We are a service company that inspects small process and drain pipes, and we build our own field equipment. We need a jointed, wheeled inspection robot on a tether that carries a camera through pipes we now have to cut open.

1. Volume: 10 robots a year. Aim for a build cost of 9,000 euros each, without tether and surface box.
2. Pipe: round, 100 mm bore, with 90 degree bends of 128 mm centreline radius. It must drive level and climb vertical runs, bends included.
3. Successive bends lie in different planes. The robot must line itself up with the next one; the operator can't twist a long tether.
4. Thrust: 39 N along straight pipe, which covers the tether's drag and, in a climb, the robot's own weight.
5. Speed: at least 0.2 m/s in straight pipe.
6. Recovery: if it fails, we drag it out with 200 N on the tether, wheels skidding. None of that pull may reach an electrical plug.
7. Picture: a live view ahead, with its own light.
8. Mass: no more than 2.2 kg with camera and its own short length of cable, since one technician feeds it into overhead openings.
9. Our surface box gives 24 V at 5 A through a fuse and a stop button, and talks over a CAN pair. The robot's cable is our 5 mm type with an aramid braid. The surface tether ends in a cable grip with a thin aramid line for tying to the robot.
10. Environment: wet, dirty pipe with dripping and splashing water, 5 to 40 °C. It will not be submerged.
11. Service: wheels and circuit boards must be replaceable with hand tools.

The designer's answer:

**What the pipe asks**

1. *Load cases.* I allow 1.9 kg, so a vertical climb takes 19 N of the 39 N thrust. Gravity presses nothing on a vertical wall, so the robot must brace itself. A bend's inner wall runs at 78 mm radius and its outer wall at 178 mm.

**Bracing in a round bore**

2. *Layout.* I choose four links on three parallel hinges, folded into a flat zigzag that presses wheels on opposite walls. A train of three-armed tractors also braces itself, but in a bend its wheels must run at speeds up to 178/78 = 2.3 to 1, which asks for separately controlled drives. Here both driven wheel pairs follow the same wall.

3. *Springs, not motors, fold the hinges.* A motor at the middle hinge would have to hold over 1 Nm all the time, and would add a gearmotor and a sensor to the cost. Torsion springs resting at 105° need no power. The outer ones have about 6.4 turns of 2.2 mm square wire (0.015 Nm per degree), the middle one 6.8 turns of 2.1 mm (0.012).

4. *Wall forces.* In straight pipe the outer hinges stand at about 13° and the middle one at 6°.
   - Each ball end presses 0.015 × 92 / 0.125 = 11 N.
   - Moments along the chain then give 33 N on each driven pair and 43 N on the middle pair.
   - The wheels stand 34.5 mm off the middle and wedge in the round bore, which raises the contact force by 1/0.61. The driven wheels so share 2 × 33 / 0.61 = 108 N.
   - Climbing takes a friction of 19/108 = 0.18, and full thrust 39/108 = 0.36.

5. *Bends.* A 120 mm link on a 128 mm radius turns 2·asin(60/128) = 56°. Less the zigzag, a hinge is forced back by about 50°. The back stops stand at 60° on the outer hinges and 80° on the middle one. At its stop the middle wire bears 12.2 Nmm × 185 / (2.1³/6) = 1460 MPa, and 7% more inside the coil, so I use preset chrome-silicon wire. That is close to the 1700 MPa I count on, so a sample's set has to be measured.

**Driving, and rolling to meet the next bend**

6. *Wheels.* Each hinge carries a pair of 60 mm omni wheels with five rollers, which drive along the pipe yet let the robot roll about its axis. The middle pair runs free, which saves a third drive.

7. *Wheel drive.* A 22 mm gearmotor lies in each driving link and turns the shaft through a 1:1 miter pair.
   - Needed, if one pair does all the work: 39 N × 30 mm = 1.2 Nm.
   - Available: 15.4 mNm × 231 × 0.74 = 2.6 Nm.
   - Tooth force at 2.6 Nm: 2.6 / 7.96 mm = 327 N, so the gears are case-hardened 16MnCr5. The motor's gear has its own 12 × 21 × 5 bearing, which takes the side load and thrust. As the teeth stand 6 mm off that bearing's middle, the gearhead's shaft still holds the gear against tilting.
   - At the 2 mm pin hole in its 6 mm journal, the shaft sees 2600 / (π6³/16 − 2·6²/6) = 86 MPa in torsion and, from the tooth force, 272 N × 4.6 mm / 9.2 mm³ = 136 MPa in bending; it is hardened stainless 420. The hole's notch and fatigue have still to be worked out.

8. *Roll drive.* Each end is a 65 mm ball split into two free hemispheres on a cross axle. It rolls along the pipe freely, while a 16 mm gearmotor turns it sideways. In a bend the ball presses about 19 N; at a friction of 1 that asks 19 × 0.0325 = 0.6 Nm, against 0.65 rated. As that friction is a guess, the torque needed must be measured before the gearmotor is settled. Two 8 × 16 × 5 bearings carry the stem. A motor for each driven wheel would need four large drives, and could not turn the robot on rollers that slip sideways.

**Hinges that hold wheels, springs and wires**

9. *Hubs.* Each 38 mm hinge holds the wheel shaft, the spring around it, and the wires. A 27 × 32 × 4 bearing is the first support. The second, a 9 mm tube in a bronze bush, 22 mm or more away between centres, stops tilting and keeps the wires off the shaft. On the outer hinges it stands level with the foam pad and takes most of its blow. The hubs are 7075, since their walls are 4 mm where they take threads.

10. *Springing shut.* Outside a pipe, an outer hinge released from straight frees ½ × 0.88 × 1.83² = 1.5 J. Foam pads 9 mm thick catch it from 90°, with a hard stop at 107°. I estimate a 900 N blow, which prises the rolling link's arm with 35 Nm. Its two M3 screws are therefore class 12.9; whether they and their threads hold is to be calculated from the measured blow. A finger between the links would take this blow while the robot is fed in or taken out by hand. Before release it needs a device that holds the hinges straight until they are in the pipe, and again as they come out.

**Link length, water and the tail**

11. *Lengths.* The drive motor starts 24 mm from its hinge and is 60 mm long. Lead room, end plate and the next hub's clearance bring the link to 120 mm. The roll motor with encoder sets 125 mm for the end links.

12. *Materials.* Driving housings are ABS, which hardly swells in water, with brass inserts. The aluminium cover's rear screws sit in slots, since plastic and metal grow differently. Steel sleeves locate the covers and carry load past the soft gaskets.

13. *Sealing.* V-rings close the hinges and stems, sealed bearings the wheel shafts, O-rings the caps and end plates, sponge gaskets the covers and necks.

14. *Wiring.* Red, black and a CAN pair run through all the hinges to one driver board in each link. The camera's video lead bows over the outer hinges. Load: 2 × 1.3 A + 2 × 0.3 A + 0.05 A = 3.3 A.

15. *Camera and tail.* The camera with two LEDs looks forward over the front ball. At the rear, the aramid line ties to an eye on the tail outlet, shorter than the cable, so the plug is never pulled.

**Making ten a year**

- Milled: 6061 covers, cores, wheel plates and motor mounts; ABS housings. No injection mould pays at 20 pieces.
- Turned, then milled or drilled where needed: hubs, caps, necks, stems, shafts, axles, bushes, spacers, seal rings, nylon cores and sleeves.
- Gears: turned, milled, case-hardened, ground.
- Printed in PA12: end plates, camera housing, lead covers, tail outlet.
- Pressed rubber: rollers on nylon sleeves, ball treads on nylon cores.
- Cut from foam sheet: gaskets and pads.
- Coiled and preset: torsion springs. Etched and populated: driver boards.
- Bought: gearmotors, bearings, seals, camera, connectors, screws.

The rear half repeats the front half turned round, so most pieces are made at least in pairs.

**Assembly and service**

1. Build wheels, caps, hubs with their springs, and the open links.
2. Slide the hinges together unloaded, at 105°.
3. Thread the harness with all links open, plug in the driving links' boards, and close these links.
4. Insert the pivot tubes with shim and snap ring, then glue in the pads.
5. Fit camera, tail outlet and lead covers; plug in the rolling links' boards and close these links.
6. Pass the shafts through, close the last caps, add the wheels.

One M3 screw frees a wheel, and the hinge stays together. Boards lie behind screwed covers; a driving link opens only with the wheels beside it off.

**Check against the brief**

1. Volume and cost: not costed; quotes for ten robots must be added up against the 9,000 euros each. Passive hinges, a free middle pair, repeated halves and printed plates serve the aim.
2. Pipe and bends: to be tested. Width over the wheel screws is 87 mm. Climbing a bend needs a friction of about 0.3 by estimate, and the camera lid passes the inner wall with little over 1 mm.
3. Lining up: to be tested, and the weakest point. One ball turn should roll the robot 360 × 32.5/50 = 234°. The tilted rollers scrub, and I expect 60 to 215°; driving a few millimetres may free it.
4. Thrust: the motors meet 39 N; grip at 0.36 in wet pipe is to be tested.
5. Speed: 78 rpm at the 27.5 mm contact radius gives 0.22 m/s; under full thrust, to be tested.
6. Recovery: to be tested. The eye's net section bears 200 / (5.5 × 5) = 7 MPa, and the pull bypasses the plug. The outlet's plate and its two M2 screws still need their own sum. The line bends over the outlet's top, where it may chafe, so that edge must be rounded.
7. Picture: camera and light are there, but a live view isn't shown. CAN can't carry video, so the buyer must be asked whether box and surface tether have a line for it, and whether the ball may hide what lies more than 15 to 20° below the camera's axis.
8. Mass: not shown until the pieces are summed; the limit is 2.2 kg. My own aim is 1.7 kg; complete with camera, wiring and tail I expect about 1.9 kg, to be weighed.
9. Supply and interfaces: met but for the video line; 3.3 A rated, and 4.3 A with both drives at their 1.8 A limit, of 5 A.
10. Splash and temperature: to be tested.
11. Service: met; hand tools undo one M3 screw for a wheel, four M2.5 and two M2 for a plugged board, in a driving link after the wheels beside it.

Not acceptable: there is no brake, so only gearhead friction and the tether hold a dead robot in a vertical pipe; above an overhead opening the tether hangs below, and the robot can fall on the technician. Brakes find no room behind the drive motors and would not help where wheels slip, so each overhead opening must get a catch, closed round the tether while the robot is above it, that withstands a fall from the highest climb.

A long stall at 1.8 A can burn a drive motor, which is rated 1.3 A, as the driver's thermal cut-out guards only the driver. The board's program, still to be written, must therefore switch off a drive motor that stays at its limit for 1 s. Full thrust doesn't trip it: even one pair alone then takes about 1.3 × 1.2 / 2.6 = 0.6 A.

Safe feeding into overhead openings is missed: the model still lacks the catch and the device that holds the hinges straight.
- Catch: the highest climb, the fixing to the opening and the way it stops a falling robot have to be worked out.
- Device: it must bear 0.015 × 105 = 1.6 Nm at an outer hinge and free each hinge only inside the pipe. How it grips, lets go and takes hold again has to be worked out.

Still open: the pads' energy is an estimate. It must be measured at the blow's speed, and the pads enlarged if they can't catch the 1.5 J.

design.py (build123d, millimetres) builds the pieces and their assembly, and ends with product, the parts list, where each made piece names the folder of its shop programs. Its other words: bodies: what moves as one, the first standing still; joins: how the copies of a body hold; joints: a tree, each at 0 in the pose drawn; stops: copies that meet at the end of a range; couples: gears, screws, belts and cables; rolls: how it runs on the floor; springs: their two ends; cables: drawn only; order: each copy with the way it comes from, and how far; show: about six seconds of the product at work; along: threaded on before the wire is fixed; bends: pressed aside as the other moves; yearly: how many are made in a year; spec: the ratings, loads, sizes and flows of such a product; drives: what moves each axis; tools: tool points with their payload. Part 1 of 4:

FILE: design.py
"""A tethered robot for 100 mm pipe: four links on three spring hinges, two driven pairs of omni wheels, a rolling split ball at each end.

A link's pieces are built about its outer hinge: X along the chain toward the middle, Y up out of its back, Z along the hinge.
The rear half is the front half turned half a turn about the upright through the middle hinge.
"""
import math

from build123d import *


def sin(degrees):
    return math.sin(math.radians(degrees))


def cos(degrees):
    return math.cos(math.radians(degrees))


def polar(radius, degrees):
    return radius * cos(degrees), radius * sin(degrees)


# ---------------------------------------------------------------- sizes
# Chain; a fold is measured from straight, the way the springs pull
END_LINK, MID_LINK = 125, 120
REST_FOLD = 105
MOST_FOLD = 107  # here the roof of an end plate lies flat on the next link
OUTER, INNER = 1, -1  # the hand of the two outer hinges and of the middle one
LEAST_FOLD = {OUTER: -60, INNER: -80}  # a bend folds any hinge back by 48 degrees, a T-branch the middle one by 78

# Threads and fits
PITCH = {2: 0.4, 2.5: 0.45, 3: 0.5}
CLEAR = {2: 2.2, 2.5: 2.7, 3: 3.2}
HEAD_SEAT = {2: 4.2, 2.5: 4.8, 3: 6}
SINK = 4.6  # countersink for ISO 10642 M2
DRILL_POINT = 0.6  # height of a 118 degree point for each mm of radius
SLIP, PRESS = 0.02, 0.02
LEAD_IN = 0.3
WALL = 1.5
BEVEL_BLEND = 3  # rounds both edges of a link's long bevels
GASKET, GASKET_GAP = 1.5, 1  # closed-cell EPDM sponge, squeezed by 0.5 where sheet, sleeve and seats stray by 0.3 at most; the seams are wider for it
BUSH = (4, 2.7, 4)  # a steel sleeve round an M2.5 screw keeps its load off the plastic
COVER_BUSH = (*BUSH[:2], 5)  # a longer one locates a cover and sets its gasket's gap
BUSH_SEAT, BUSH_DEEP = BUSH[0] + 2 * SLIP, (COVER_BUSH[2] - GASKET_GAP) / 2

# Bearings: bore, outside, width
WHEEL_BEARING = (6, 15, 5)  # 696
STEM_BEARING = (8, 16, 5)  # 688
PINION_BEARING = (12, 21, 5)  # 6801
HINGE_BEARING = (27, 32, 4)  # extra-thin series

# Hinge hubs
HUB_D, HUB_BORE, HUB_END = 38, 30, 26
HUB_R = HUB_D / 2
SEAL_GAP, SEAL_SEAT = 5.5, 28.5  # takes a V-ring V-28A
SEAL_FLANGE, FLANGE_THICK, FLANGE_EDGE, FLANGE_PLAY = 41, 1.2, 0.2, 0.2  # its lip wants a face that is flat to 12 more than its seat
OUTER_SEAM, MID_SEAM = -2.5, SEAL_GAP / 2  # where the spigot hub's shoulder stands
SPIGOT_LONG, SPRING_BORE, RING_SHOULDER = 9.5, 25, 30.2
DOG_ARC, DOG_FROM, DOG_RELIEF, LUG_FROM, LUG_TO = 60, 4.3, 0.15, 4.7, 10  # the back stop: the spigot's dog meets a lug in the spring hub
DOG_SPARE = 3  # the dog still has so many degrees to go when a hinge has sprung shut
FLOOR_AT, FLOOR_THICK, SEAT_AT, SEAT_THICK = 2.5, 3.5, 11.5, 1  # the spring is shut in between the spigot hub's floor and the spring hub's seat
ARBOR_D, ARBOR_BORE, ARBOR_GAP, ARBOR_MOUTH = 18.2, 16, 1, 1  # half an arbor stands on each; it backs the coil, and the wires run inside it
CAP_HOLES, CAP_CIRCLE, CAP_THREAD = 8, 17, 4.2
SADDLE_ANGLE, SADDLE_SEAT, SADDLE_THREAD, SADDLE_WASHER = 35, 23, 4.9, (6, 2.7, 0.5)
SADDLE_SCREW, ARM_SCREW = 2.5, 3  # a rolling link hangs on two screws alone, which the buffer's blow prises; they stand toward its side of the arm
# hole, counterbore, and the size and height of a mouth that takes the feather edge off it
PLAIN_SADDLE, BUSHED_SADDLE, HEAVY_SADDLE = (3, HEAD_SEAT[SADDLE_SCREW], 6.5, 5.6), (4.1, 6.3, 8, 4.5), (3.4, HEAD_SEAT[ARM_SCREW], 7, 3.4)
DOWEL_D, DOWEL_LONG, DOWEL_OUT, DOWEL_AT, DOWEL_DEEP, PIN_SOCKET = 2.5, 6, 21.3, 7.5, 5, 2.55
WIRE_PORT, WIRE_PORT_Z, PORT_DEEP, WIRE_CIRCLE, WIRE_AT = 4, 21, 6, 8.1, {OUTER: 180, INNER: 360}
WIRE_WINDOW, WIRE_LANE = 6, 6.6  # the wires wind round the pivot, and reach the floor's hole through a window in the arbor
LINER_D, LINER_BORE, SHORT_LINER, GEAR_LINER, LINER_FROM, LINER_TO = 4.15, 3.3, 3, 11, 14.7, 35.7  # soft sleeves in the wire ports
GEAR_PORT_AT, GEAR_WINDOW, WINDOW_FROM = (4, -13.8), PINION_BEARING[1] + SLIP, 6.2
CONNECTOR, CONNECTOR_AT = (12, 6, 5.5), -10.5  # parts the harness in the middle hub; it is bonded under the spring's seat
CONNECTOR_Z = MID_SEAM - SEAL_GAP - SEAT_AT - SEAT_THICK - CONNECTOR[2] / 2

# Pivot: a tube on the spring hub's cap runs in a greased bush on the spigot hub's post, 23 or more from the hinge bearing
# So a hinge tilts by 0.1 degrees under the wall loads. The tube covers the shaft wherever wires lie, and its snap ring holds the hinge together.
PIVOT_D, PIVOT_PLAY, PIVOT_BORE, PIVOT_END = 9, 0.03, 7.4, {OUTER: 18, INNER: 25.5}
PIVOT_ROOT, PIVOT_FOOT, ROOT_GAP = {OUTER: 10.4, INNER: 10}, 3, 0.5
POST_D, POST_BORE, POST_UNDER, POST_ROOM = 12, 10, 3, 29.6
PIVOT_BUSH_LONG, PIVOT_COLLAR = 5, (11.8, 0.8)
PIVOT_SHIM, END_FLOAT = (11, 9.05, 0.2), 0.05  # the shim is picked for this float
SNAP_RING, SNAP_GROOVE, SNAP_GAP = (11.2, 8.6, 0.8), 0.9, 1.5  # flat snap ring SW 9

# Hub cap, behind the wheel
CAP_FLANGE, CAP_SPIGOT, CAP_BOSS, CAP_TOP = 1.5, 2.4, 20, 31
CAP_LIP, CAP_RECESS, CAP_RECESS_Z = 13, 26.4, 25.2
CAP_RELIEF, SHIM_POCKET = 0.3, (8.4, 0.7)  # in a pivot's cap: clear of the inner ring, and round the shaft's shim
O_RING, O_GROOVE_D, O_GROOVE = (28, 1), 28.4, (24.2, 25.5)  # O-ring 28 x 1
BEARING_Z = CAP_TOP - WHEEL_BEARING[2]

# Torsion springs of square chrome-silicon wire (Rm 2000 MPa), stress-relieved and preset
# The outer ones are the stiffer, so that the balls get their share of the wall load and can roll the robot; the middle one keeps the driven wheels gripping in a bend.
# An outer one bears 830 MPa in straight pipe, 1320 in a bend and 1430 at its back stop; the middle one 1470 at its back stop.
# The coil's inside bears 7% more; preset, the wire takes 1700.
SPRING_R, SPRING_WIRE, SPRING_PITCH, SPRING_TURNS = 11.15, {OUTER: 2.2, INNER: 2.1}, {OUTER: 2.3, INNER: 2.2}, 6
LEG_SLOT, LEG_LONG, LEG_AT = 2.5, 9.5, 200
PRESET = 15  # degrees past the back stop to which a new spring is wound
LEG_BEND, COIL_DROP, CURL_R, CURL = 3.5, 3, 5, 20  # the curl brings the axial leg inside the coil
ANCHORS, ANCHOR_D, ANCHOR_AT = 8, {OUTER: 3.2, INNER: 3.1}, {OUTER: 112.5, INNER: 247.5}
ANCHOR = Vector(SPRING_R - CURL_R, 0) + Vector(CURL_R, LEG_BEND).rotate(Axis.Z, CURL)

# Wheel shafts and miter gears
# The gears are case-hardened and greased; at 2.6 N m they bear 240 MPa at the root and 1290 on the flank.
SHAFT_D, JOURNAL = 7, 6
FLAT_DEEP, FLAT_FROM, END_THREAD = 0.5, 34.5, 8
SHIM = (8, 6.05, 0.2)  # picked at assembly, so that the wheel screws leave the bearings free
MODULE, TEETH, GEAR_FACE, BACKLASH = 1.25, 15, 4, 0.1  # 20.5 over the tips passes the gear hub's window, and a 1 mm mill passes the gaps
GEAR_TOE, ROOT_CORNER, HUB_ROUND, BORE_RELIEF = 6.5, 0.2, 0.5, (3.5, 2)  # the toe clears the post; the relief clears the corners of the motor's D shaft
GEAR_FRONT, GEAR_SHOULDER, GEAR_HUB, GEAR_PIN_AT, GEAR_PIN = 7.5, 11.2, PINION_BEARING[0], 12.9, 2
PINION_COLLAR, PINION_SEAT, MOTOR_GEAR_BACK = 14.4, 11.5, 17
MOTOR_Z = 11

# Omni wheels
WIDTH = 82
SHAFT_END = WIDTH / 2 - 0.2
WHEEL_R, WHEEL_Z, ROLLERS = 30, 34.5, 5
ROLLER_D, ROLLER_LONG, ROLLER_EDGE = 13, 20.8, 1.5
ROLLER_R = WHEEL_R - ROLLER_D / 2
SLEEVE_D, SLEEVE_BORE, SLEEVE_LONG = 6, 2.6, 21.2  # soaked nylon grows by 3%, and the notch leaves it 3.8%
PIN_D, PIN_LONG = 2.5, 26
PLATE_R, PLATE_THICK, INNER_EDGE = 28, 4, 0.8
OUTER_EDGE = 2.5  # keeps the spokes 1.1 off a 100 mm bore when the wheel stands between two rollers
NOTCH_WIDE, NOTCH_GAP, NOTCH_CORNER = 22, 0.6, 2.2
SPOKE_SCREW_R, INNER_PLATE_BORE = 23, 28
DISC_D, DISC_SPIGOT, DISC_SPIGOT_LONG, DISC_BOSS, RING_FACE = 28, 17, 1.2, 10, 8.5
DISC_HOLES, DISC_CIRCLE, D_FROM, D_RELIEF = 6, 11, 35, 0.15

# Driving link
DRIVE_HALF, HORN_AT, DRIVE_END = HUB_R, 6, 91.5
DRIVE_SIDE, DRIVE_SPLIT, DRIVE_BACK = 26, -6, -25
DRIVE_BEVEL, DRIVE_BEVEL_FROM, DRIVE_ROUND = 5.5, 40, 2
BAY_FROM, BAY_TO, BAY_CORNER, BAY_LEDGE, BAY_LOW, BAY_WALL = 30.5, 84.5, 5.2, 19.5, 12.5, 2
INSERT_LONG, INSERT_HOLE, INSERT_KNURL, INSERT_BORE = 4, 5.5, {2: 3, 2.5: 3.5}, {2: 2.7, 2.5: 3.2}  # heat-set brass inserts; each hole is 0.3 under the knurl
KNURL_PITCH, KNURL_BAND, PILOT_PLAY = 0.5, 1.3, 0.1  # two bands of straight knurl, 90 degrees, and a plain pilot
RIB_TO, RIB_THICK = 49, 6.5
MOTOR_FACE, MOTOR_D, MOTOR_ROOM, MOTOR_PILOT, MOTOR_CIRCLE = 24, 22, 22.5, 12, 8.5  # face of a 22 mm planetary gearhead
MOUNT_D, MOUNT_FLAT, MOUNT_LUG, MOUNT_CORNER, LUG_ROOT = 24, 10.6, (7, 16.5), 3.1, 1.6  # the motor mount's flange; its lug takes the torque
MOTOR_SEAT, MOUNT_RECESS, MOUNT_SLOT, MOUNT_PLAY = 21, 18, 5, 0.05
GEARHEAD_LONG, MOTOR_LONG, MOTOR_SHAFT, MOTOR_FLAT = 26, 34, 6, 0.5
GEAR_TUNNEL, GEAR_TUNNEL_Y = 5, -14.2
LEAD_NOTCH_TO, LEAD_NOTCH_FLOOR = 88.5, 2  # the motor's leads leave its back, and reach the bay by this notch
GEAR_SADDLE_Z, MID_SADDLE_Z, ARM_SADDLE_Z = (1.5, 20.5), (10.5, 19.5), (17.5,)
DRIVE_SCREWS = [(x, y) for x in (27, 88.2) for y in (-9, 9)]
COVER_FLOAT = 0.6  # the cover's rear holes are slots, since heat and water lengthen the housing by 0.2 against it
DRIVE_PLATE_SCREWS = [(y, MOTOR_Z) for y in (-15, 15)]
COVER_GRIP, COVER_THREAD = 4.5, 5.4
COVER_NOSE, COVER_CORNER, COVER_BEVEL, COVER_BEVEL_TO, COVER_ROUND = 22, 25, 7, 78, 3
COVER_LEDGE, COVER_LOW = -17.8, 12
POCKET_ENDS, POCKET_HALF, POCKET_CORNER = (25, 89), 5, 3.1  # the bay runs on between each pair of screws, to save mass
DRIVE_BOARD = (58, -12)
VIDEO_HOLE, VIDEO_AT = 3, (57, 11)

# Rolling link
ROLL_FROM, ROLL_TO, ROLL_HALF = -78, -28, 18
CORE_HALF, ROLL_SIDE, ROLL_BEVEL, ARM_HORN, ARM_BEVEL_TO = 12, 25, 6, -10, -37
ROLL_SCREWS = [(x, y) for x in (ROLL_FROM + 5, ROLL_TO - 5) for y in (-13, 13)]
CORE_FRONT, CORE_REAR, CORE_TOP, CORE_WINDOW = 3, 2, 3, 18  # walls
BLOCK_LONG, BLOCK_FROM, COVER_BLOCK, BLOCK_CORNER = 8.4, 9.7, 9.2, 2.1
ROLL_LEDGE, ROLL_LOW = 18.5, 11
ROLL_BOARD = ((ROLL_FROM + ROLL_TO) / 2, 17.3)
ROLL_PLATE_SCREWS = [(y, 0) for y in (-12.5, 12.5)]
BACK_SCREWS, BACK_HOLE, BACK_HOLE_AT = [(-66, 6.5), (-39, -6.5)], 5, -48

# End plates: roofed, so that the next link folds past them
PLATE_NOSE, PLATE_RIDGE, PLATE_SLOPE, PLATE_SPIGOT = 22, 7, MOST_FOLD - 90, 2
PLATE_THREAD = 5
END_CORD, END_SEAT, END_RING_PLAY = 1.5, 1.2, 0.5  # each plate seats hard, over an O-ring in a counterbore
DRIVE_END_RING, ROLL_END_RING = 22, 18
# Pads of microcellular polyurethane (0.65 g/cm3) catch a hinge that springs shut, from a fold of 90 degrees
# At the stop they are squeezed by 35 to 70%. An outer one then holds 1.2 J, and 1.5 at the speed of the blow, against its spring's 1.5 from straight;
# as the pivot's flexing takes 0.2 too, the blow ends short of the stop at about 900 N. The middle hinge has two on each link, one on either side of a plate screw.
BUFFER_THICK, BUFFER_PLAY = 9, 0.2
OUTER_BUFFER_FROM, BUFFER_CLEAR, MID_BUFFER_WIDE, MID_BUFFER = 4, 23.6, 6, (14.2, 20.5)
MID_BUFFERS = [Pos(0, z) for z in (0, 2 * MOTOR_Z - sum(MID_BUFFER))]

# Neck and stem, measured from the ball's centre
NECK_D, NOSE_D, NOSE_FROM, NECK_FROM = 30, 19, 11, 31.2
NECK_TO = END_LINK + ROLL_FROM
NECK_SPIGOT, NECK_SPIGOT_LONG, NECK_SCREW_R, NECK_SEAT = 21, 2, 12.2, 35
CORE_PASS = 19.5  # the neck's spigot stops on this shoulder, which sets its gasket's gap
NECK_CLEAR, WEB_FROM, WEB_TO, WEB_HOLE, ROLL_CIRCLE = 14.2, 33.5, 36.5, 5, 5
ROLL_GEARHEAD, ROLL_MOTOR, ENCODER, ROLL_SHAFT, ROLL_SHAFT_LONG = (19, 26), (16, 24), (15.8, 8), 4, 13
STEM_HEAD, STEM_TIP, STEM_NECK, STEM_SEAT, STEM_END = 11, -7.5, 5.5, 10, 30.5  # with the seat of a V-ring V-10A
STEM_BEARINGS, STEM_SPACER, NECK_SPACER = (13.5, 21), 10, (15.9, 13.5)  # a matched pair of spacers parts the rings
CLIP_GROOVE, CLIP_THICK = 6, 0.7  # DIN 6799
SOCKET_DEEP, SOCKET_MOUTH, SOCKET_RELIEF = 7.5, 4.8, (2.5, 2)  # the relief clears the corners of the motor's D shaft
RING_FLANGE, RING_LIP, RING_HOLE, RING_RELIEF, RING_PRESS = 1, 20.4, 10.6, 13.6, 0.055
MAGNET, MAGNET_AT, MAGNET_FLOOR = (2.5, 1), 28.6, 2.75  # passes a Hall switch once a turn, which homes the roll
INDEX_SWITCH, INDEX_ANGLE, INDEX_AT = (3, 4, 1.5), 135, 5.1  # closes at 3 mT; it sees 5.5 as the magnet passes and 0.7 half a turn on
INDEX_SLOT, INDEX_WAY, INDEX_FLOOR = 3, (7.5, 10), 32  # for the switch's lead

# Split ball
BALL_R, BALL_GAP, BALL_RIM, TREAD = 32.5, 22, 30, 2.5
BALL_FLAT = BALL_GAP / 2
CORE_RIM, BALL_RECESS, BALL_LIP = 26, 16, 13
KEYS_AT, KEY_WIDE, KEY_DEEP = (12.5, 19.5, 24.5), 1.5, 1.5  # the tread is cured into three grooves in the primed core
BALL_BEARINGS = (11.5, 21)
BALL_TOP = BALL_BEARINGS[1] + WHEEL_BEARING[2]
AXLE_D, AXLE_FLAT_LONG = 7, 4

# Camera housing, built about the rear of its seam and pitched up
CAMERA_AT, CAMERA_PITCH = (-29.5, 26.5), 9
CAMERA_LONG, CAMERA_HALF, TRAY_DEEP, CAMERA_ROUND, CAMERA_WALL = 66, 14.5, 8.5, 2.5, 2
LID_HIGH = 7.5  # leaves 1.4 to the inner wall of a bend of 128 radius
LID_SCREWS = [(-x, z) for x in (5, 25, 45) for z in (-10.5, 10.5)]
LID_SEATS, LID_BOSS, LID_PILOT, PRINT_PLAY = (5.3, 3.5, 3.5), 5.6, 1.7, 0.6
OPENING, SENSOR, SENSOR_AT, SENSOR_Y = (11, 21), (13, 24, 1.6), 6, (LID_HIGH - TRAY_DEEP) / 2
LEAD_D, LEAD_GRIP = 3.5, 3.1

# Lead cover on each driving link
PAD_NEAR, PAD_FAR, PAD_HIGH = (25, 73, -12, 2), (30, 68, 3, 18), 7
PAD_SCREWS, PAD_GRIP = [(x, -2.5) for x in (37, 46)], 4.5
LEAD_Z, LEAD_Y = 11, DRIVE_HALF + LEAD_GRIP / 2

# Tail
OUTLET_PLATE, OUTLET_AT, OUTLET_RISE, OUTLET_D, OUTLET_LONG = (-70, -35, 18, 2), (-47, 23.5), 20, 12, 13
RELIEF_D, RELIEF_SEAT, RELIEF_LONG, OUTLET_BORE = 8, 3.5, 11, 5.5
FERRULE, FERRULE_AT, FERRULE_ROOM = (8, 5, 5), 6, 11  # crimped on the tether's jacket and aramid braid; it pulls on a shoulder in the outlet
# The surface tether ends in a cable grip, whose aramid line is tied to this eye, shorter than the tail: so no pull passes the plug
EYE_AT, EYE_D, EYE_HOLE, EYE_WIDE = (-37.5, 23), 9, 3.5, 5
TETHER_D, SLEEVED_D, WRAP_BORE, WRAP_WALL, WRAP_PITCH, WRAP_GAP, WRAP_SEAT = 5, 9, 11, 1, 14, 0.6, 18
TAIL = [(4, 200, 80), (10, 251, 51), (16, 282, 39), (25, 323, 28), (41, 383, 18)]
BOOT_D, BOOT_LONG, PLUG_D, PLUG_LONG, PLUG_WAY = 16, 20, 16, 46, (23, 40, -10.3)
BOOT_RINGS, RING_GROOVE = (-3, 4), (1.4, 0.8)
PLUG_COLLAR, PLUG_RIB, PLUG_RIB_AT = (16.5, 3), (3, 1.2, 20), (7, 4.8, 20)
BOOT_WAY, WRAP_NECK = (1, 19, -12.5), WRAP_BORE + 0.2
FERRITE_AT, FERRITE_D, FERRITE_LONG = (-4, 117, 149), 13, 16

# Driver board, one in each link
BOARD = (33, 32, 1.2)
BOARD_HOLES, BOARD_BOSS, BOARD_THREAD = [(0, -7.5), (0, 7.5)], 5.2, 4.4
SOCKET_AT, SOCKET_PITCH, SOCKET, BUS_PINS, MOTOR_PINS = 12, 1.5, (6.1, 2), 4, 8  # Molex Pico-Lock 1.5
WIRE_D, WIRE_BEND = 1, 4  # AWG 24

# ---------------------------------------------------------------- pose
MID_FOLD, REAR_ROLL = 90, 15
IDLER_TURN = 30
REAR_TILT = math.degrees(math.asin(sin(REAR_ROLL) * cos(MID_FOLD / 2)))
REAR_HIGH = BALL_R * cos(math.degrees(math.acos(BALL_RIM / BALL_R)) - REAR_TILT)
END_SLOPE = math.degrees(math.asin((WHEEL_R + MID_LINK * sin(MID_FOLD / 2) - (BALL_RIM + REAR_HIGH) / 2) / END_LINK))
END_FOLD = MID_FOLD / 2 + END_SLOPE
LEAN = math.degrees(math.atan((REAR_HIGH - BALL_RIM) / 2 / (MID_LINK * cos(MID_FOLD / 2) + END_LINK * cos(END_SLOPE))))
TOOTH, DRIVEN_TURNS = 360 / TEETH, (18, 36)

MIDDLE = Plane.YZ.location * Pos(0, WHEEL_R) * Rot(0, 0, LEAN)
DRIVE = [MIDDLE * Rot(0, turn, 0) * Rot(0, 0, -MID_FOLD / 2) * Pos(-MID_LINK, 0) for turn in (0, 180)]
ROLL = [link * Rot(0, 0, END_FOLD) for link in DRIVE]
NECK = [link * Pos(-END_LINK, 0) * Rot(0, 90, 0) for link in ROLL]
STEM = [neck * Rot(0, 0, roll) for neck, roll in zip(NECK, (0, REAR_ROLL))]
AXLE = [stem * Rot(0, -90, 0) for stem in STEM]
DOMES = [axle * Rot(flip, 0, 0) for axle in AXLE for flip in (0, 180)]
SPIGOT_HUBS = [*DRIVE, MIDDLE * Rot(0, 0, MID_FOLD / 2)]
SPRING_HUBS = [*(link * Rot(0, 0, 180) for link in ROLL), MIDDLE * Rot(0, 0, 180 - MID_FOLD / 2)]
SEAMS, HANDS = [OUTER_SEAM, OUTER_SEAM, MID_SEAM], [OUTER, OUTER, INNER]
CAPS = [place for spigot, spring in zip(SPIGOT_HUBS, SPRING_HUBS) for place in (spigot, spring * Rot(180, 0, 0))]
SHAFTS = [*(link * Rot(0, 0, turn) for link, turn in zip(DRIVE, DRIVEN_TURNS)), MIDDLE * Rot(0, 0, -90 + IDLER_TURN - LEAN)]
DISCS = [shaft * Rot(flip, 0, 0) for shaft in SHAFTS for flip in (0, 180)]
# one wheel of each pair is screwed on half a turn round, so that a roller of one stands opposite each spoke of the other
WHEELS = [disc * Rot(0, 0, turn) * Pos(0, 0, WHEEL_Z) for disc, turn in zip(DISCS, (0, 180, 180, 0, 0, 180))]
ROLLER_PLACES = [wheel * Rot(0, 0, k * 360 / ROLLERS) * Pos(ROLLER_R, 0) * Rot(90, 0, 0) for wheel in WHEELS for k in range(ROLLERS)]
MOTOR_FRAME = Pos(0, 0, MOTOR_Z) * Rot(0, 90, 0)
MOTORS = [link * MOTOR_FRAME for link in DRIVE]
OUTPUTS = [motor * Rot(0, 0, 180 + TOOTH / 2 - turn) for motor, turn in zip(MOTORS, DRIVEN_TURNS)]
CAMERA_FRAME = Pos(*CAMERA_AT) * Rot(0, 0, -CAMERA_PITCH)
CAMERA = ROLL[0] * CAMERA_FRAME
BOARDS = [ROLL[0] * Pos(ROLL_BOARD[0], 0, ROLL_BOARD[1]) * Rot(180, 0, 0), *(link * Pos(DRIVE_BOARD[0], 0, DRIVE_BOARD[1]) for link in DRIVE),
          ROLL[1] * Pos(ROLL_BOARD[0], 0, ROLL_BOARD[1]) * Rot(180, 0, 0)]
MIN, MID, MAX = Align.MIN, Align.CENTER, Align.MAX
UP, DOWN = (MID, MID, MIN), (MID, MID, MAX)


# ---------------------------------------------------------------- features
def half_section(points):
    """A turned piece's half section through (radius, z)."""
    return Face(Wire.make_polygon([(r, 0, z) for r, z in points]))


def turned(section):
    with BuildPart() as piece:
        revolve(section, Axis.Z)
    return piece.part


def facing(at, way):
    """A place on a face, with Z out of it."""
    return Plane(at, z_dir=way).location


def radial(angle, radius, z):
    return Rot(0, 0, angle) * Pos(radius, 0, z) * Rot(0, 90, 0)


def drilled_depth(d, depth):
    return depth + 2 * PITCH[d]


def tapped(places, d, depth):
    """Blind tapped holes, drilled two pitches deeper than the thread."""
    core, end = (d - PITCH[d]) / 2, drilled_depth(d, depth)
    section = half_section([(0, 0), (d / 2, 0), (d / 2, -depth), (core, -depth), (core, -end), (0, -end - core * DRILL_POINT)])
    with Locations(*places):
        add(Solid.revolve(section, 360, Axis.Z), mode=Mode.SUBTRACT)


def bored(places, d, depth, above=0):
    with Locations(*(place * Pos(0, 0, above) for place in places)):
        Cylinder(d / 2, depth + above, align=DOWN, mode=Mode.SUBTRACT)


def seated(places, d, grip, above):
    """Clearance holes under counterbores; a place is where the head bears."""
    bored(places, CLEAR[d], grip)
    bored(places, HEAD_SEAT[d], 0, above)


def sunk(places, depth, above=0):
    """Countersunk holes for M2."""
    hole = CLEAR[2] / 2
    points = [(0, above + 0.1), (SINK / 2, above + 0.1), (SINK / 2, 0), (hole, hole - SINK / 2), (hole, -depth), (0, -depth)]
    with Locations(*places):
        add(Solid.revolve(half_section(points), 360, Axis.Z), mode=Mode.SUBTRACT)


def cut_down(sketch, z0, z1):
    extrude(Pos(0, 0, z0) * sketch, amount=abs(z1 - z0), dir=(0, 0, z1 - z0), mode=Mode.SUBTRACT)


BEVEL_AXIS, BLEND_RUN = 1, BEVEL_BLEND * math.tan(math.radians(45 / 2))


def bevel_section(size):
    """What a blended bevel takes away, about the axis of the cone in which it runs out; z = 0 is the link's side."""
    top, low, slope = BEVEL_AXIS + size, -size, BLEND_RUN * cos(45)
    with BuildSketch(Plane.XZ) as sketch:
        with BuildLine():
            upper = TangentArc((top + BLEND_RUN, 0), (top - slope, -slope), tangent=(-1, 0))
            lower = TangentArc((BEVEL_AXIS, low - BLEND_RUN), (BEVEL_AXIS + slope, low + slope), tangent=(0, 1))
            Line(upper @ 1, lower @ 1)
            Polyline(lower @ 0, (0, low - BLEND_RUN), (0, 1), (top + BLEND_RUN, 1), upper @ 0)
        make_face()
    return sketch.sketch


def bevels(x0, x1, half, side, size):
    """The two long 45 degree bevels of a link's side; they run out in cones beyond x0 and x1."""
    section, long = bevel_section(size), x1 - x0
    with BuildPart(mode=Mode.PRIVATE) as sweep_of_cutter:
        extrude(Pos(-long / 2, 0) * Rot(0, 0, 90) * section, amount=long, dir=(1, 0, 0))
        for x, start in ((long / 2, 0), (-long / 2, 90)):
            revolve(Pos(x, 0) * Rot(0, 0, start) * section, Axis((x, 0, 0), (0, 0, 1)), 90)
    with Locations(*(Pos((x0 + x1) / 2, 0, side) * Rot(180 * (side < 0), 0, turn) * Pos(0, -half - BEVEL_AXIS) for turn in (0, 180))):
        add(sweep_of_cutter.part, mode=Mode.SUBTRACT)


def slot_outline(centres, wide):
    with BuildSketch() as sketch:
        SlotCenterToCenter(centres, wide)
    return sketch.sketch


def window(x0, x1, y0, y1, corner=0):
    with BuildSketch() as sketch:
        with Locations((x0, y0)):
            Rectangle(x1 - x0, y1 - y0, align=(MIN, MIN))
        if corner:
            fillet(sketch.vertices(), corner)
    return sketch.sketch


def disc(d):
    return Face(Wire.make_circle(d / 2))


def sector(inner, outer, first, last, corner=0):
    with BuildSketch() as sketch:
        with BuildLine():
            arcs = [CenterArc((0, 0), radius, first, last - first) for radius in (inner, outer)]
            for end in (0, 1):
                Line(arcs[0] @ end, arcs[1] @ end)
        make_face()
        if corner:
            fillet(sketch.vertices().sort_by_distance((0, 0, 0))[-2:], corner)
    return sketch.sketch


def saddle_holes(seats, hole, counterbore, mouth, mouth_at):
    bored(seats, hole, SADDLE_SEAT - HUB_R + 1)
    bored(seats, counterbore, 0, mouth_at)
    bored([seat * Pos(0, 0, mouth_at) for seat in seats], mouth, 0, 14)


def bush_seats(places):
    bored(places, BUSH_SEAT, BUSH_DEEP)


def under_bushes(places):
    return [place * Pos(0, 0, -BUSH_DEEP) for place in places]


def saddle_places(levels, radius=SADDLE_SEAT):
    return [radial(way * SADDLE_ANGLE, radius, z) for way in (1, -1) for z in levels]


GEAR_SADDLE = saddle_places(GEAR_SADDLE_Z)
MID_SADDLE = [Pos(MID_LINK, 0) * Rot(0, 180, 0) * place for place in saddle_places(MID_SADDLE_Z)]
ARM_SADDLE = [Rot(0, 180, 0) * place for place in saddle_places(ARM_SADDLE_Z)]
CAP_SCREWS = [polar(CAP_CIRCLE, (k + 0.5) * 360 / CAP_HOLES) for k in range(CAP_HOLES)]
MOTOR_SCREWS = [polar(MOTOR_CIRCLE, 45 + 90 * k) for k in range(4)]
ROLL_MOTOR_SCREWS = [polar(ROLL_CIRCLE, INDEX_ANGLE + 60 + 120 * k) for k in range(3)]
NECK_SCREWS = [(0, -NECK_SCREW_R), (0, NECK_SCREW_R)]
SPOKE_SCREWS = [polar(SPOKE_SCREW_R, (k + 0.5) * 360 / ROLLERS) for k in range(ROLLERS)]
DISC_SCREWS = [polar(DISC_CIRCLE, k * 360 / DISC_HOLES) for k in range(DISC_HOLES)]


# ---------------------------------------------------------------- hinges
def dowel_z(seam):
    return seam - SEAL_GAP - DOWEL_AT


def dowel_hole(z):
    bored([radial(0, HUB_R, z)], DOWEL_D - PRESS, DOWEL_DEEP)


def post_top(hand):
    return PIVOT_END[hand] - POST_UNDER


def spigot_hub_section(seam, hand):
    """The spigot slides into the bearing; the post's bore takes the pivot's bush."""
    c, shoulder, floor, arbor = LEAD_IN, seam - SEAL_GAP, seam + FLOOR_AT, ARBOR_BORE / 2
    end, spigot, tip = shoulder - SPIGOT_LONG, (HINGE_BEARING[0] - SLIP) / 2, arbor_tip(seam)
    return half_section([
        (POST_BORE / 2, floor), (arbor, floor), (arbor, tip + c), (arbor + c, tip), (SPRING_BORE / 2, tip), (SPRING_BORE / 2, end), (spigot - DOG_RELIEF, end),
        (spigot - DOG_RELIEF, shoulder - DOG_FROM), (spigot, shoulder - DOG_FROM + 2 * c), (spigot, shoulder),
        (SEAL_SEAT / 2 - c, shoulder), (SEAL_SEAT / 2, shoulder + c), (SEAL_SEAT / 2, seam), (HUB_R - c, seam), (HUB_R, seam + c),
        (HUB_R, HUB_END - c), (HUB_R - c, HUB_END), (HUB_BORE / 2 + c, HUB_END), (HUB_BORE / 2, HUB_END - 2 * c),
        (HUB_BORE / 2, post_top(hand)), (POST_BORE / 2, post_top(hand))])


def arbor_tip(seam):
    return seam - SEAL_GAP - LUG_FROM + ARBOR_GAP


def ring_room(inside, outside):
    with BuildSketch() as sketch:
        Circle(outside / 2)
        Circle(inside / 2, mode=Mode.SUBTRACT)
    return sketch.sketch


def anchor_holes(hand):
    return [polar(ANCHOR.length, 180 + hand * ANCHOR_AT[hand] + k * 360 / ANCHORS) for k in range(ANCHORS)]


def wire_hole(hand):
    return polar(WIRE_CIRCLE, WIRE_AT[hand])


def lug_arc(hand):
    return 360 - DOG_ARC - (MOST_FOLD + DOG_SPARE - LEAST_FOLD[hand])


def lug_travel(hand):
    """What the lug sweeps in the spigot's end; the dog is what stays."""
    first, last = sorted(hand * fold for fold in (LEAST_FOLD[hand], MOST_FOLD + DOG_SPARE))
    return sector(SPRING_BORE / 2 - 2.5, HUB_BORE / 2, first - lug_arc(hand) / 2, last + lug_arc(hand) / 2)


def dog_travel(hand):
    """What the dog sweeps in the spring hub; the lug, opposite the saddle, is what stays."""
    return sector(SPRING_BORE / 2 - 2.5, HUB_BORE / 2, lug_arc(hand) / 2, 360 - lug_arc(hand) / 2, 1.6).rotate(Axis.Z, 180)


def spigot_hub(seam, hand, levels):
    """The half of a hinge that carries the bearing's inner ring, the V-ring, the pivot's bush and the spring's eight anchor holes."""
    floor = seam + FLOOR_AT + FLOOR_THICK
    with BuildPart() as hub:
        revolve(spigot_hub_section(seam, hand), Axis.Z)
        cut_down(ring_room(POST_D, POST_ROOM), post_top(hand), floor)
        cut_down(ring_room(ARBOR_D, SPRING_BORE), arbor_tip(seam), seam + FLOOR_AT)
        tapped([Pos(x, y, HUB_END) for x, y in CAP_SCREWS], 2, CAP_THREAD)
        bored([Pos(x, y, floor) for x, y in anchor_holes(hand)], ANCHOR_D[hand], FLOOR_THICK)
        bored([Pos(*wire_hole(hand), floor)], WIRE_PORT, FLOOR_THICK + WIRE_WINDOW)
        cut_down(lug_travel(hand), seam - SEAL_GAP - DOG_FROM, seam - SEAL_GAP - SPIGOT_LONG)
        tapped(saddle_places(levels, HUB_R), SADDLE_SCREW, SADDLE_THREAD)
    return hub.part


def make_gear_hub():
    """Its window seats the motor gear's bearing and the motor mount's spigot."""
    with BuildPart() as hub:
        add(spigot_hub(OUTER_SEAM, OUTER, GEAR_SADDLE_Z))
        bored([radial(0, HUB_R, MOTOR_Z)], GEAR_WINDOW, HUB_R - WINDOW_FROM)
        bored([facing((HUB_R, GEAR_PORT_AT[1], MOTOR_Z), (1, 0, 0))], WIRE_PORT, HUB_R)
    return hub.part


def make_middle_spigot_hub():
    with BuildPart() as hub:
        add(spigot_hub(MID_SEAM, INNER, MID_SADDLE_Z))
        bored([radial(0, HUB_R, WIRE_PORT_Z)], WIRE_PORT, PORT_DEEP)
        dowel_hole(-dowel_z(MID_SEAM))
    return hub.part


def spring_hub_section(seam):
    c, face, seat, bore, arbor = LEAD_IN, seam - SEAL_GAP, (HINGE_BEARING[1] - PRESS) / 2, HUB_BORE / 2, ARBOR_BORE / 2
    under, flange = face - SEAT_AT - SEAT_THICK, SEAL_FLANGE / 2
    return half_section([
        (seat + c, face), (flange - FLANGE_EDGE, face), (flange, face - FLANGE_EDGE), (flange, face - FLANGE_THICK), (HUB_R, face - FLANGE_THICK),
        (HUB_R, c - HUB_END), (HUB_R - c, -HUB_END), (bore + c, -HUB_END),
        (bore, 2 * c - HUB_END), (bore, under), (arbor + ARBOR_MOUTH, under), (arbor, under + ARBOR_MOUTH), (arbor, face - LUG_FROM - c), (arbor + c, face - LUG_FROM),
        (RING_SHOULDER / 2, face - LUG_FROM), (RING_SHOULDER / 2, face - HINGE_BEARING[2]), (seat, face - HINGE_BEARING[2]), (seat, face - c)])


def leg_slot(hand):
    """The two ends of the slot's centre line."""
    return [tuple(Vector(SPRING_R, -hand * along).rotate(Axis.Z, hand * LEG_AT))[:2] for along in (0, LEG_LONG)]


def spring_hub(seam, hand, levels, thread=SADDLE_SCREW):
    """The half of a hinge that carries the bearing's outer ring, the spring's seat, its straight leg and the stop lug."""
    face, (a, b) = seam - SEAL_GAP, leg_slot(hand)
    with BuildPart() as hub:
        revolve(spring_hub_section(seam), Axis.Z)
        cut_down(ring_room(ARBOR_D, SPRING_BORE), face, face - SEAT_AT)
        tapped([facing((x, y, -HUB_END), (0, 0, -1)) for x, y in CAP_SCREWS], 2, CAP_THREAD)
        with BuildSketch(Plane.XY.offset(face - SEAT_AT)):
            SlotCenterPoint((Vector(a) + Vector(b)) / 2, b, LEG_SLOT)
        extrude(amount=SEAT_AT, mode=Mode.SUBTRACT)
        cut_down(dog_travel(hand), face - LUG_FROM, face - LUG_TO)
        tapped(saddle_places([-z for z in levels], HUB_R), thread, SADDLE_THREAD)
        bored([radial(0, HUB_R, -WIRE_PORT_Z)], WIRE_PORT, PORT_DEEP)
        dowel_hole(dowel_z(seam))
    return hub.part


def make_spring_hub():
    return spring_hub(OUTER_SEAM, OUTER, ARM_SADDLE_Z, ARM_SCREW)


def make_middle_spring_hub():
    return spring_hub(MID_SEAM, INNER, MID_SADDLE_Z)


CAP_UNDER = HUB_END - CAP_SPIGOT


def cap_section(inside):
    """inside: the half section from the spigot's end to the bearing's lip."""
    c, seat, spigot, top = LEAD_IN, (WHEEL_BEARING[1] - PRESS / 2) / 2, (HUB_BORE - 2 * SLIP) / 2, HUB_END + CAP_FLANGE
    return half_section([
        (seat + c, CAP_TOP), (CAP_BOSS / 2 - c, CAP_TOP), (CAP_BOSS / 2, CAP_TOP - c), (CAP_BOSS / 2, top), (HUB_R - c, top), (HUB_R, top - c),
        (HUB_R, HUB_END), (spigot, HUB_END), (spigot, O_GROOVE[1]), (O_GROOVE_D / 2, O_GROOVE[1]), (O_GROOVE_D / 2, O_GROOVE[0]),
        (spigot, O_GROOVE[0]), (spigot, CAP_UNDER + c), (spigot - c, CAP_UNDER), *inside, (CAP_LIP / 2, BEARING_Z), (seat, BEARING_Z), (seat, CAP_TOP - c)])


def hub_cap_section():
    return cap_section([(CAP_RECESS / 2, CAP_UNDER), (CAP_RECESS / 2, CAP_RECESS_Z), (CAP_LIP / 2, CAP_RECESS_Z)])


def snap_groove(hand):
    """Its two walls, in the cap's own frame."""
    far = post_top(hand) + PIVOT_COLLAR[1] + END_FLOAT + PIVOT_SHIM[2] + SNAP_RING[2]
    return SNAP_GROOVE - far, -far


def pivot_cap_section(seam, hand):
    c, root, journal, groove, bore, pocket = LEAD_IN, PIVOT_ROOT[hand] / 2, (PIVOT_D - PIVOT_PLAY) / 2, SNAP_RING[1] / 2, PIVOT_BORE / 2, SHIM_POCKET[0] / 2
    step, (near, far), end = ROOT_GAP - seam - FLOOR_AT, snap_groove(hand), -PIVOT_END[hand]
    return cap_section([
        (root + PIVOT_FOOT, CAP_UNDER), (root, CAP_UNDER - PIVOT_FOOT), (root, step + root - journal), (journal, step),
        (journal, near), (groove, near), (groove, far), (journal, far), (journal, end + c), (journal - c, end), (bore, end),
        (bore, BEARING_Z - SHIM_POCKET[1]), (pocket, BEARING_Z - SHIM_POCKET[1]), (pocket, BEARING_Z - CAP_RELIEF), (CAP_LIP / 2, BEARING_Z - CAP_RELIEF)])


def screwed_cap(section):
    with BuildPart() as piece:
        revolve(section, Axis.Z)
        bored([Pos(x, y, HUB_END + CAP_FLANGE) for x, y in CAP_SCREWS], CLEAR[2], CAP_FLANGE)
    return piece.part


def make_hub_cap():
    return screwed_cap(hub_cap_section())


def make_pivot_cap():
    """Its bush lies level with the buffer and takes that blow off the hinge bearing; the tube's root then bears 380 MPa."""
    return screwed_cap(pivot_cap_section(OUTER_SEAM, OUTER))


def make_middle_pivot_cap():
    return screwed_cap(pivot_cap_section(MID_SEAM, INNER))


def pivot_bush_section():
    """z = 0 is the post's top; the bore is reamed again once the bush is in."""
    c, bore, tight, (collar, thick), end = LEAD_IN / 2, PIVOT_D / 2, (POST_BORE + 1.5 * PRESS) / 2, PIVOT_COLLAR, -PIVOT_BUSH_LONG
    return half_section([(bore, thick), (collar / 2, thick), (collar / 2, 0), (tight, 0), (tight, end + 2 * c), (tight - c, end), (bore, end)])


def make_pivot_bush():
    return turned(pivot_bush_section())


def spring_path(hand, fold):
    """Where the coil starts, how far it winds, and how low it ends; the outer springs are right-handed."""
    start = ANCHOR_AT[hand] - math.degrees(math.atan(ANCHOR.Y / ANCHOR.X))
    wound = (start - fold - LEG_AT) % 360 + 360 * SPRING_TURNS
    return 180 + hand * start, wound, -COIL_DROP - SPRING_PITCH[hand] * wound / 360


def spring_tips(hand, fold):
    start, wound, low = spring_path(hand, fold)
    return (*anchor_holes(hand)[0], FLOOR_THICK), tuple(Vector(SPRING_R, -hand * LEG_LONG, low).rotate(Axis.Z, start - hand * wound))


def leg_way(hand, fold):
    """The way in which the axial leg bends over into the coil."""
    return (*polar(1, spring_path(hand, fold)[0] - hand * (90 - CURL)), 0)


def torsion_spring(hand, fold):
    """z = 0 is the floor that its axial leg stands in."""
    half = SPRING_WIRE[hand] / 2
    wire = window(-half, half, -half, half)
    (start, wound, low), (tip, toe), pitch = spring_path(hand, fold), spring_tips(hand, fold), SPRING_PITCH[hand]
    centre, coil = Vector(*polar(SPRING_R - CURL_R, start), -COIL_DROP), Vector(*polar(SPRING_R, start), -COIL_DROP)
    knee, heel = Vector(*tip[:2], LEG_BEND - COIL_DROP), Vector(*polar(SPRING_R, start - hand * wound), low)
    with BuildPart() as spring:
        revolve(tube_section(2 * SPRING_R + pitch, 2 * SPRING_R - pitch, low - pitch / 2, pitch / 2 - COIL_DROP), Axis.Z)
        with BuildLine() as leg:
            Line(tip, knee)
            bend = TangentArc(knee, centre + Vector(polar(CURL_R, start + hand * CURL)), tangent=(0, 0, -1))
            TangentArc(bend @ 1, coil, tangent=bend % 1)
        sweep(Plane(tip, x_dir=leg_way(hand, fold)) * wire, path=leg.wire())
        extrude(Plane(heel, x_dir=(0, 0, 1), z_dir=Vector(toe) - heel) * wire, amount=LEG_LONG)
    return spring.part


def make_outer_spring():
    return torsion_spring(OUTER, END_FOLD)


def make_middle_spring():
    return torsion_spring(INNER, MID_FOLD)


# ---------------------------------------------------------------- shafts, miter gears and omni wheels
SHIM_SHOULDER = SHIM[2] - BEARING_Z


def shaft_section(shoulder, grinding_stock=0):
    c, r, j = LEAD_IN + grinding_stock, SHAFT_D / 2, JOURNAL / 2 + grinding_stock
    return half_section([(0, SHAFT_END), (j - c, SHAFT_END), (j, SHAFT_END - c), (j, shoulder), (r, shoulder), (r, SHIM_SHOULDER), (j, SHIM_SHOULDER),
                         (j, c - SHAFT_END), (j - c, -SHAFT_END), (0, -SHAFT_END)])


def wheel_shaft(shoulder):
    with BuildPart() as shaft:
        revolve(shaft_section(shoulder), Axis.Z)
        with Locations(*(Rot(flip, 0, 0) * Pos(JOURNAL / 2 - FLAT_DEEP, 0, FLAT_FROM) for flip in (0, 180))):
            Box(JOURNAL, JOURNAL, SHAFT_END, align=(MIN, MID, MIN), mode=Mode.SUBTRACT)
        tapped([Rot(flip, 0, 0) * Pos(0, 0, SHAFT_END) for flip in (0, 180)], 3, END_THREAD)
    return shaft.part


def make_driven_shaft():
    with BuildPart() as shaft:
        add(wheel_shaft(MOTOR_Z + GEAR_FRONT))
        bored([radial(0, JOURNAL, MOTOR_Z + GEAR_PIN_AT)], GEAR_PIN, 2 * JOURNAL)
    return shaft.part


def make_idler_shaft():
    return wheel_shaft(BEARING_Z)


def d_hole(d, flat):
    with BuildSketch() as sketch:
        Circle(d / 2)
        with Locations((d / 2 - flat, 0)):
            Rectangle(d, d, align=(MIN, MID), mode=Mode.SUBTRACT)
    return sketch.sketch


PITCH_R = MODULE * TEETH / 2
CONE_LONG = PITCH_R / sin(45)
BASE_CONE = math.degrees(math.asin(sin(45) * cos(20)))
ROOT_CONE, TIP_CONE = (45 + math.degrees(math.atan(high * MODULE / CONE_LONG)) for high in (-1.25, 1))


def gap_half(cone):
    """Half the angle of a tooth gap on a cone: a spherical involute, and radial under the base cone."""
    def unrolled(angle):
        roll = math.acos(min(cos(angle) / cos(BASE_CONE), 1))
        return roll / sin(BASE_CONE) - math.atan(math.tan(roll) / sin(BASE_CONE))

    return TOOTH / 4 + math.degrees(BACKLASH / (4 * PITCH_R) + unrolled(cone) - unrolled(45))


def ray(cone, turn):
    return Vector(*polar(sin(cone), turn), cos(cone))


def tooth_gap():
    cones = [BASE_CONE + (TIP_CONE + 1 - BASE_CONE) * k / 4 for k in range(5)]
    corner, half, wires = math.degrees(ROOT_CORNER / CONE_LONG), gap_half(ROOT_CONE), []
    root = [(BASE_CONE, half), (ROOT_CONE + corner, half), (ROOT_CONE, half - corner / sin(ROOT_CONE))]
    for distance in (CONE_LONG - GEAR_FACE - 1, CONE_LONG + 1):
        at = lambda cone, turn: ray(cone, turn) * (distance / ray(cone, turn).dot(ray(45, 0)))
        flanks = [Edge.make_spline([at(cone, way * gap_half(cone)) for cone in cones]) for way in (1, -1)]
        floor = [at(cone, way * turn) for way in (1, -1) for cone, turn in root[::way]]
        wires.append(Wire([*flanks, Edge.make_line(flanks[0] @ 1, flanks[1] @ 1), *(Edge.make_line(a, b) for a, b in zip(floor, floor[1:]))]))
    return Solid.make_loft(wires, ruled=True)


def gear_section(bore, hub):
    """The cone's apex is at the origin; hub is the half section behind the teeth."""
    rise, toe = MODULE * sin(45), (CONE_LONG - GEAR_FACE) / sin(45)
    return half_section([(bore / 2, GEAR_FRONT), (toe - GEAR_FRONT, GEAR_FRONT), (toe - GEAR_TOE, GEAR_TOE), (GEAR_TOE * sin(TIP_CONE) / cos(TIP_CONE), GEAR_TOE),
                         (PITCH_R + rise, PITCH_R - rise), (2 * PITCH_R - GEAR_SHOULDER, GEAR_SHOULDER), *hub])


def miter_gear(section):
    gap = tooth_gap()
    with BuildPart() as gear:
        revolve(section, Axis.Z)
        with PolarLocations(0, TEETH):
            add(gap, mode=Mode.SUBTRACT)
    return gear.part


SHAFT_GEAR_BACK, SHAFT_GEAR_BORE, PINION_JOURNAL, PINION_PILOT = BEARING_Z - MOTOR_Z, JOURNAL + SLIP, GEAR_HUB + PRESS / 2, MOTOR_SHAFT - 2 * MOTOR_FLAT


def shaft_gear_section(grinding_stock=0):
    """Its land bears on the wheel bearing's inner ring."""
    r, back, bore = GEAR_HUB / 2, SHAFT_GEAR_BACK, SHAFT_GEAR_BORE - 2 * grinding_stock
    section = gear_section(bore, [(r, GEAR_SHOULDER), (r, back - 0.5), (RING_FACE / 2, back - 0.5), (RING_FACE / 2, back), (bore / 2, back)])
    return section.fillet_2d(HUB_ROUND, section.vertices().sort_by_distance((r, 0, GEAR_SHOULDER))[:1])


def make_shaft_gear():
    with BuildPart() as gear:
        add(miter_gear(shaft_gear_section()))
        with Locations((0, 0, GEAR_FRONT)):
            Cone(SHAFT_GEAR_BORE / 2 + 0.2, SHAFT_GEAR_BORE / 2, 0.2, align=UP, mode=Mode.SUBTRACT)
        bored([radial(0, GEAR_HUB, GEAR_PIN_AT)], GEAR_PIN, 2 * GEAR_HUB)
    return gear.part

def motor_gear_section(grinding_stock=0):
    c, r, back = LEAD_IN + grinding_stock, PINION_JOURNAL / 2 + grinding_stock, MOTOR_GEAR_BACK
    return gear_section(PINION_PILOT, [(PINION_COLLAR / 2, GEAR_SHOULDER), (PINION_COLLAR / 2, PINION_SEAT), (r, PINION_SEAT), (r, back - c), (r - c, back), (PINION_PILOT / 2, back)])


def motor_gear_socket():
    return d_hole(MOTOR_SHAFT + 2 * SLIP, MOTOR_FLAT)


BORE_RELIEF_X = MOTOR_SHAFT / 2 + SLIP - MOTOR_FLAT - BORE_RELIEF[1] / 2


def make_motor_gear():
    """Its own bearing takes the tooth load and, by the collar, the thrust; the D bore slides on the gearhead's shaft."""
    with BuildPart() as gear:
        add(miter_gear(motor_gear_section()))
        cut_down(motor_gear_socket(), MOTOR_GEAR_BACK, GEAR_TOE)
        cut_down(Pos(BORE_RELIEF_X, 0) * Rot(0, 0, 90) * slot_outline(*BORE_RELIEF), MOTOR_GEAR_BACK, GEAR_TOE)
    return gear.part


def wheel_hub_section():
    c, face, under = LEAD_IN, WIDTH / 2, WHEEL_Z + PLATE_THICK
    spigot, bore = (DISC_SPIGOT - 2 * SLIP) / 2, (JOURNAL + SLIP) / 2
    return half_section([
        (2, face), (DISC_D / 2 - 0.5, face), (DISC_D / 2, face - 0.5), (DISC_D / 2, under), (spigot, under), (spigot, under - DISC_SPIGOT_LONG + c),
        (spigot - c, under - DISC_SPIGOT_LONG), (DISC_BOSS / 2, under - DISC_SPIGOT_LONG), (DISC_BOSS / 2, CAP_TOP + (DISC_BOSS - RING_FACE) / 2),
        (RING_FACE / 2, CAP_TOP), (bore + c, CAP_TOP), (bore, CAP_TOP + c), (bore, D_FROM), (2, D_FROM)])


def wheel_hub_socket():
    """Only its flat bears; the bore behind it centres the wheel."""
    return d_hole(JOURNAL + 2 * D_RELIEF, FLAT_DEEP + D_RELIEF - SLIP)


def make_wheel_hub():
    with BuildPart() as hub:
        revolve(wheel_hub_section(), Axis.Z)
        cut_down(wheel_hub_socket(), WIDTH / 2, D_FROM)
        sunk([Pos(x, y, WIDTH / 2) for x, y in DISC_SCREWS], WIDTH / 2 - WHEEL_Z - PLATE_THICK)
    return hub.part


def roller_notch():
    """The room for one roller: its floor follows the barrel."""
    with BuildSketch() as sketch:
        with Locations((2 * ROLLER_R, 0)):
            Circle(WHEEL_R + NOTCH_GAP)
        with Locations((0, 0)):
            Rectangle(WHEEL_R + 6, NOTCH_WIDE, align=(MIN, MID), mode=Mode.INTERSECT)
        fillet(sketch.vertices().filter_by_position(Axis.X, ROLLER_R - 6, ROLLER_R), NOTCH_CORNER)
    return sketch.sketch


def plate_outline():
    notch = roller_notch()
    with BuildSketch() as sketch:
        Circle(PLATE_R)
        with PolarLocations(0, ROLLERS):
            add(notch, mode=Mode.SUBTRACT)
    return sketch.sketch


def wheel_plate(bore, edge):
    """Half of a wheel's star; z = 0 is the face in which the pins lie."""
    pin_seat = Solid.revolve((slot_outline(PIN_LONG, PIN_D) & window(-PIN_LONG, PIN_LONG, 0, PIN_D)).faces()[0], 360, Axis.X).rotate(Axis.X, 90).rotate(Axis.Z, 90)
    with BuildPart() as plate:
        extrude(plate_outline(), amount=PLATE_THICK)
        revolve(half_section([(PLATE_R + 1, PLATE_THICK - edge - 1), (PLATE_R + 1, PLATE_THICK), (PLATE_R - edge, PLATE_THICK)]), Axis.Z, mode=Mode.SUBTRACT)
        bored([Pos(0, 0, PLATE_THICK)], bore, PLATE_THICK)
        with PolarLocations(ROLLER_R, ROLLERS):
            add(pin_seat, mode=Mode.SUBTRACT)
    return plate.part


def make_outer_plate():
    with BuildPart() as plate:
        add(wheel_plate(DISC_SPIGOT, OUTER_EDGE))
        sunk([Pos(x, y, PLATE_THICK) for x, y in SPOKE_SCREWS], PLATE_THICK)
        bored([Pos(x, y, PLATE_THICK) for x, y in DISC_SCREWS], 2, PLATE_THICK)
    return plate.part


def make_inner_plate():
    with BuildPart() as plate:
        add(wheel_plate(INNER_PLATE_BORE, INNER_EDGE))
        bored([Pos(x, y, PLATE_THICK) for x, y in SPOKE_SCREWS], 2, PLATE_THICK)
    return plate.part


def tube_section(outside, bore, z0, z1):
    return half_section([(bore / 2, z0), (outside / 2, z0), (outside / 2, z1), (bore / 2, z1)])


def sleeve_section():
    return tube_section(SLEEVE_D, SLEEVE_BORE, -SLEEVE_LONG / 2, SLEEVE_LONG / 2)


def make_roller_sleeve():
    return turned(sleeve_section())


def make_roller():
    """A barrel whose outline is the wheel's circle."""
    with BuildPart() as roller:
        with BuildSketch(Plane.XZ) as section:
            with Locations((-ROLLER_R, 0)):
                Circle(WHEEL_R)
            with Locations((SLEEVE_D / 2, 0)):
                Rectangle(ROLLER_D, ROLLER_LONG, align=(MIN, MID), mode=Mode.INTERSECT)
            fillet(section.vertices().filter_by_position(Axis.X, SLEEVE_D / 2 + 0.5, ROLLER_D / 2 - 0.5), ROLLER_EDGE)
        revolve(axis=Axis.Z)
    return roller.part


# ---------------------------------------------------------------- driving link
def housing_outline():
    with BuildSketch() as sketch:
        with Locations((HORN_AT, 0)):
            Rectangle(DRIVE_END - HORN_AT, 2 * DRIVE_HALF, align=(MIN, MID))
        Circle(HUB_R, mode=Mode.SUBTRACT)
    return sketch.sketch


def motor_bay():
    inner = DRIVE_HALF - BAY_WALL
    return window(BAY_FROM, BAY_TO, -inner, DRIVE_HALF - RIB_THICK, BAY_CORNER) + window(RIB_TO, BAY_TO, -inner, inner, BAY_CORNER)


def low_bay(half):
    return window(BAY_FROM, BAY_TO, -half, half, BAY_CORNER)


def lead_notch():
    return window(BAY_TO - BAY_CORNER, LEAD_NOTCH_TO, -POCKET_HALF, POCKET_HALF, POCKET_CORNER)


HOUSING_BUSHES = [facing((x, y, DRIVE_SPLIT), (0, 0, -1)) for x, y in DRIVE_SCREWS]
COVER_INSERTS = under_bushes(HOUSING_BUSHES)
PLATE_INSERTS = [facing((DRIVE_END, y, z), (1, 0, 0)) for y, z in DRIVE_PLATE_SCREWS]
PAD_INSERTS = [facing((x, DRIVE_HALF, z), (0, 1, 0)) for x, z in PAD_SCREWS]


MOUNT_NOSE = PINION_SEAT + PINION_BEARING[2]


def mount_outline(play=0):
    """Seen along the motor; the flat makes way for the wire tunnel."""
    wide, reach = MOUNT_LUG
    with BuildSketch() as sketch:
        Circle(MOUNT_D / 2 + play)
        SlotCenterPoint((0, reach / 2), (0, reach - wide / 2), wide + 2 * play)
        fillet(sketch.vertices().sort_by(Axis.Y)[:2], LUG_ROOT - play)
        with Locations((0, -MOUNT_FLAT - play)):
            Rectangle(MOUNT_D, MOUNT_D, align=(MID, MAX), mode=Mode.SUBTRACT)
        fillet(sketch.vertices().sort_by(Axis.Y)[:2], MOUNT_CORNER + play)
    return sketch.sketch


def make_motor_mount():
    """Centres the gearhead in the gear hub, backs the motor gear's bearing and leads the heat to the hub"""
    with BuildPart() as mount:
        extrude(Pos(0, 0, HUB_R) * mount_outline(), amount=MOTOR_FACE - HUB_R, dir=(0, 0, 1))
        with BuildSketch(Plane.XY.offset(MOUNT_NOSE)):
            Circle((PINION_BEARING[1] - SLIP) / 2)
            Circle(MOUNT_RECESS / 2, mode=Mode.SUBTRACT)
            for angle in (45, -45):
                Rectangle(MOUNT_D, MOUNT_SLOT, rotation=angle, mode=Mode.SUBTRACT)
        extrude(amount=HUB_R - MOUNT_NOSE)
        bored([Pos(0, 0, MOTOR_FACE)], MOTOR_PILOT, MOTOR_FACE - HUB_R)
        seated([facing((x, y, MOTOR_SEAT), (0, 0, -1)) for x, y in MOTOR_SCREWS], 2, MOTOR_FACE - MOTOR_SEAT, MOTOR_SEAT - HUB_R)
    return mount.part


def end_ring_seat(bore):
    return bore + 2 * END_CORD + END_RING_PLAY
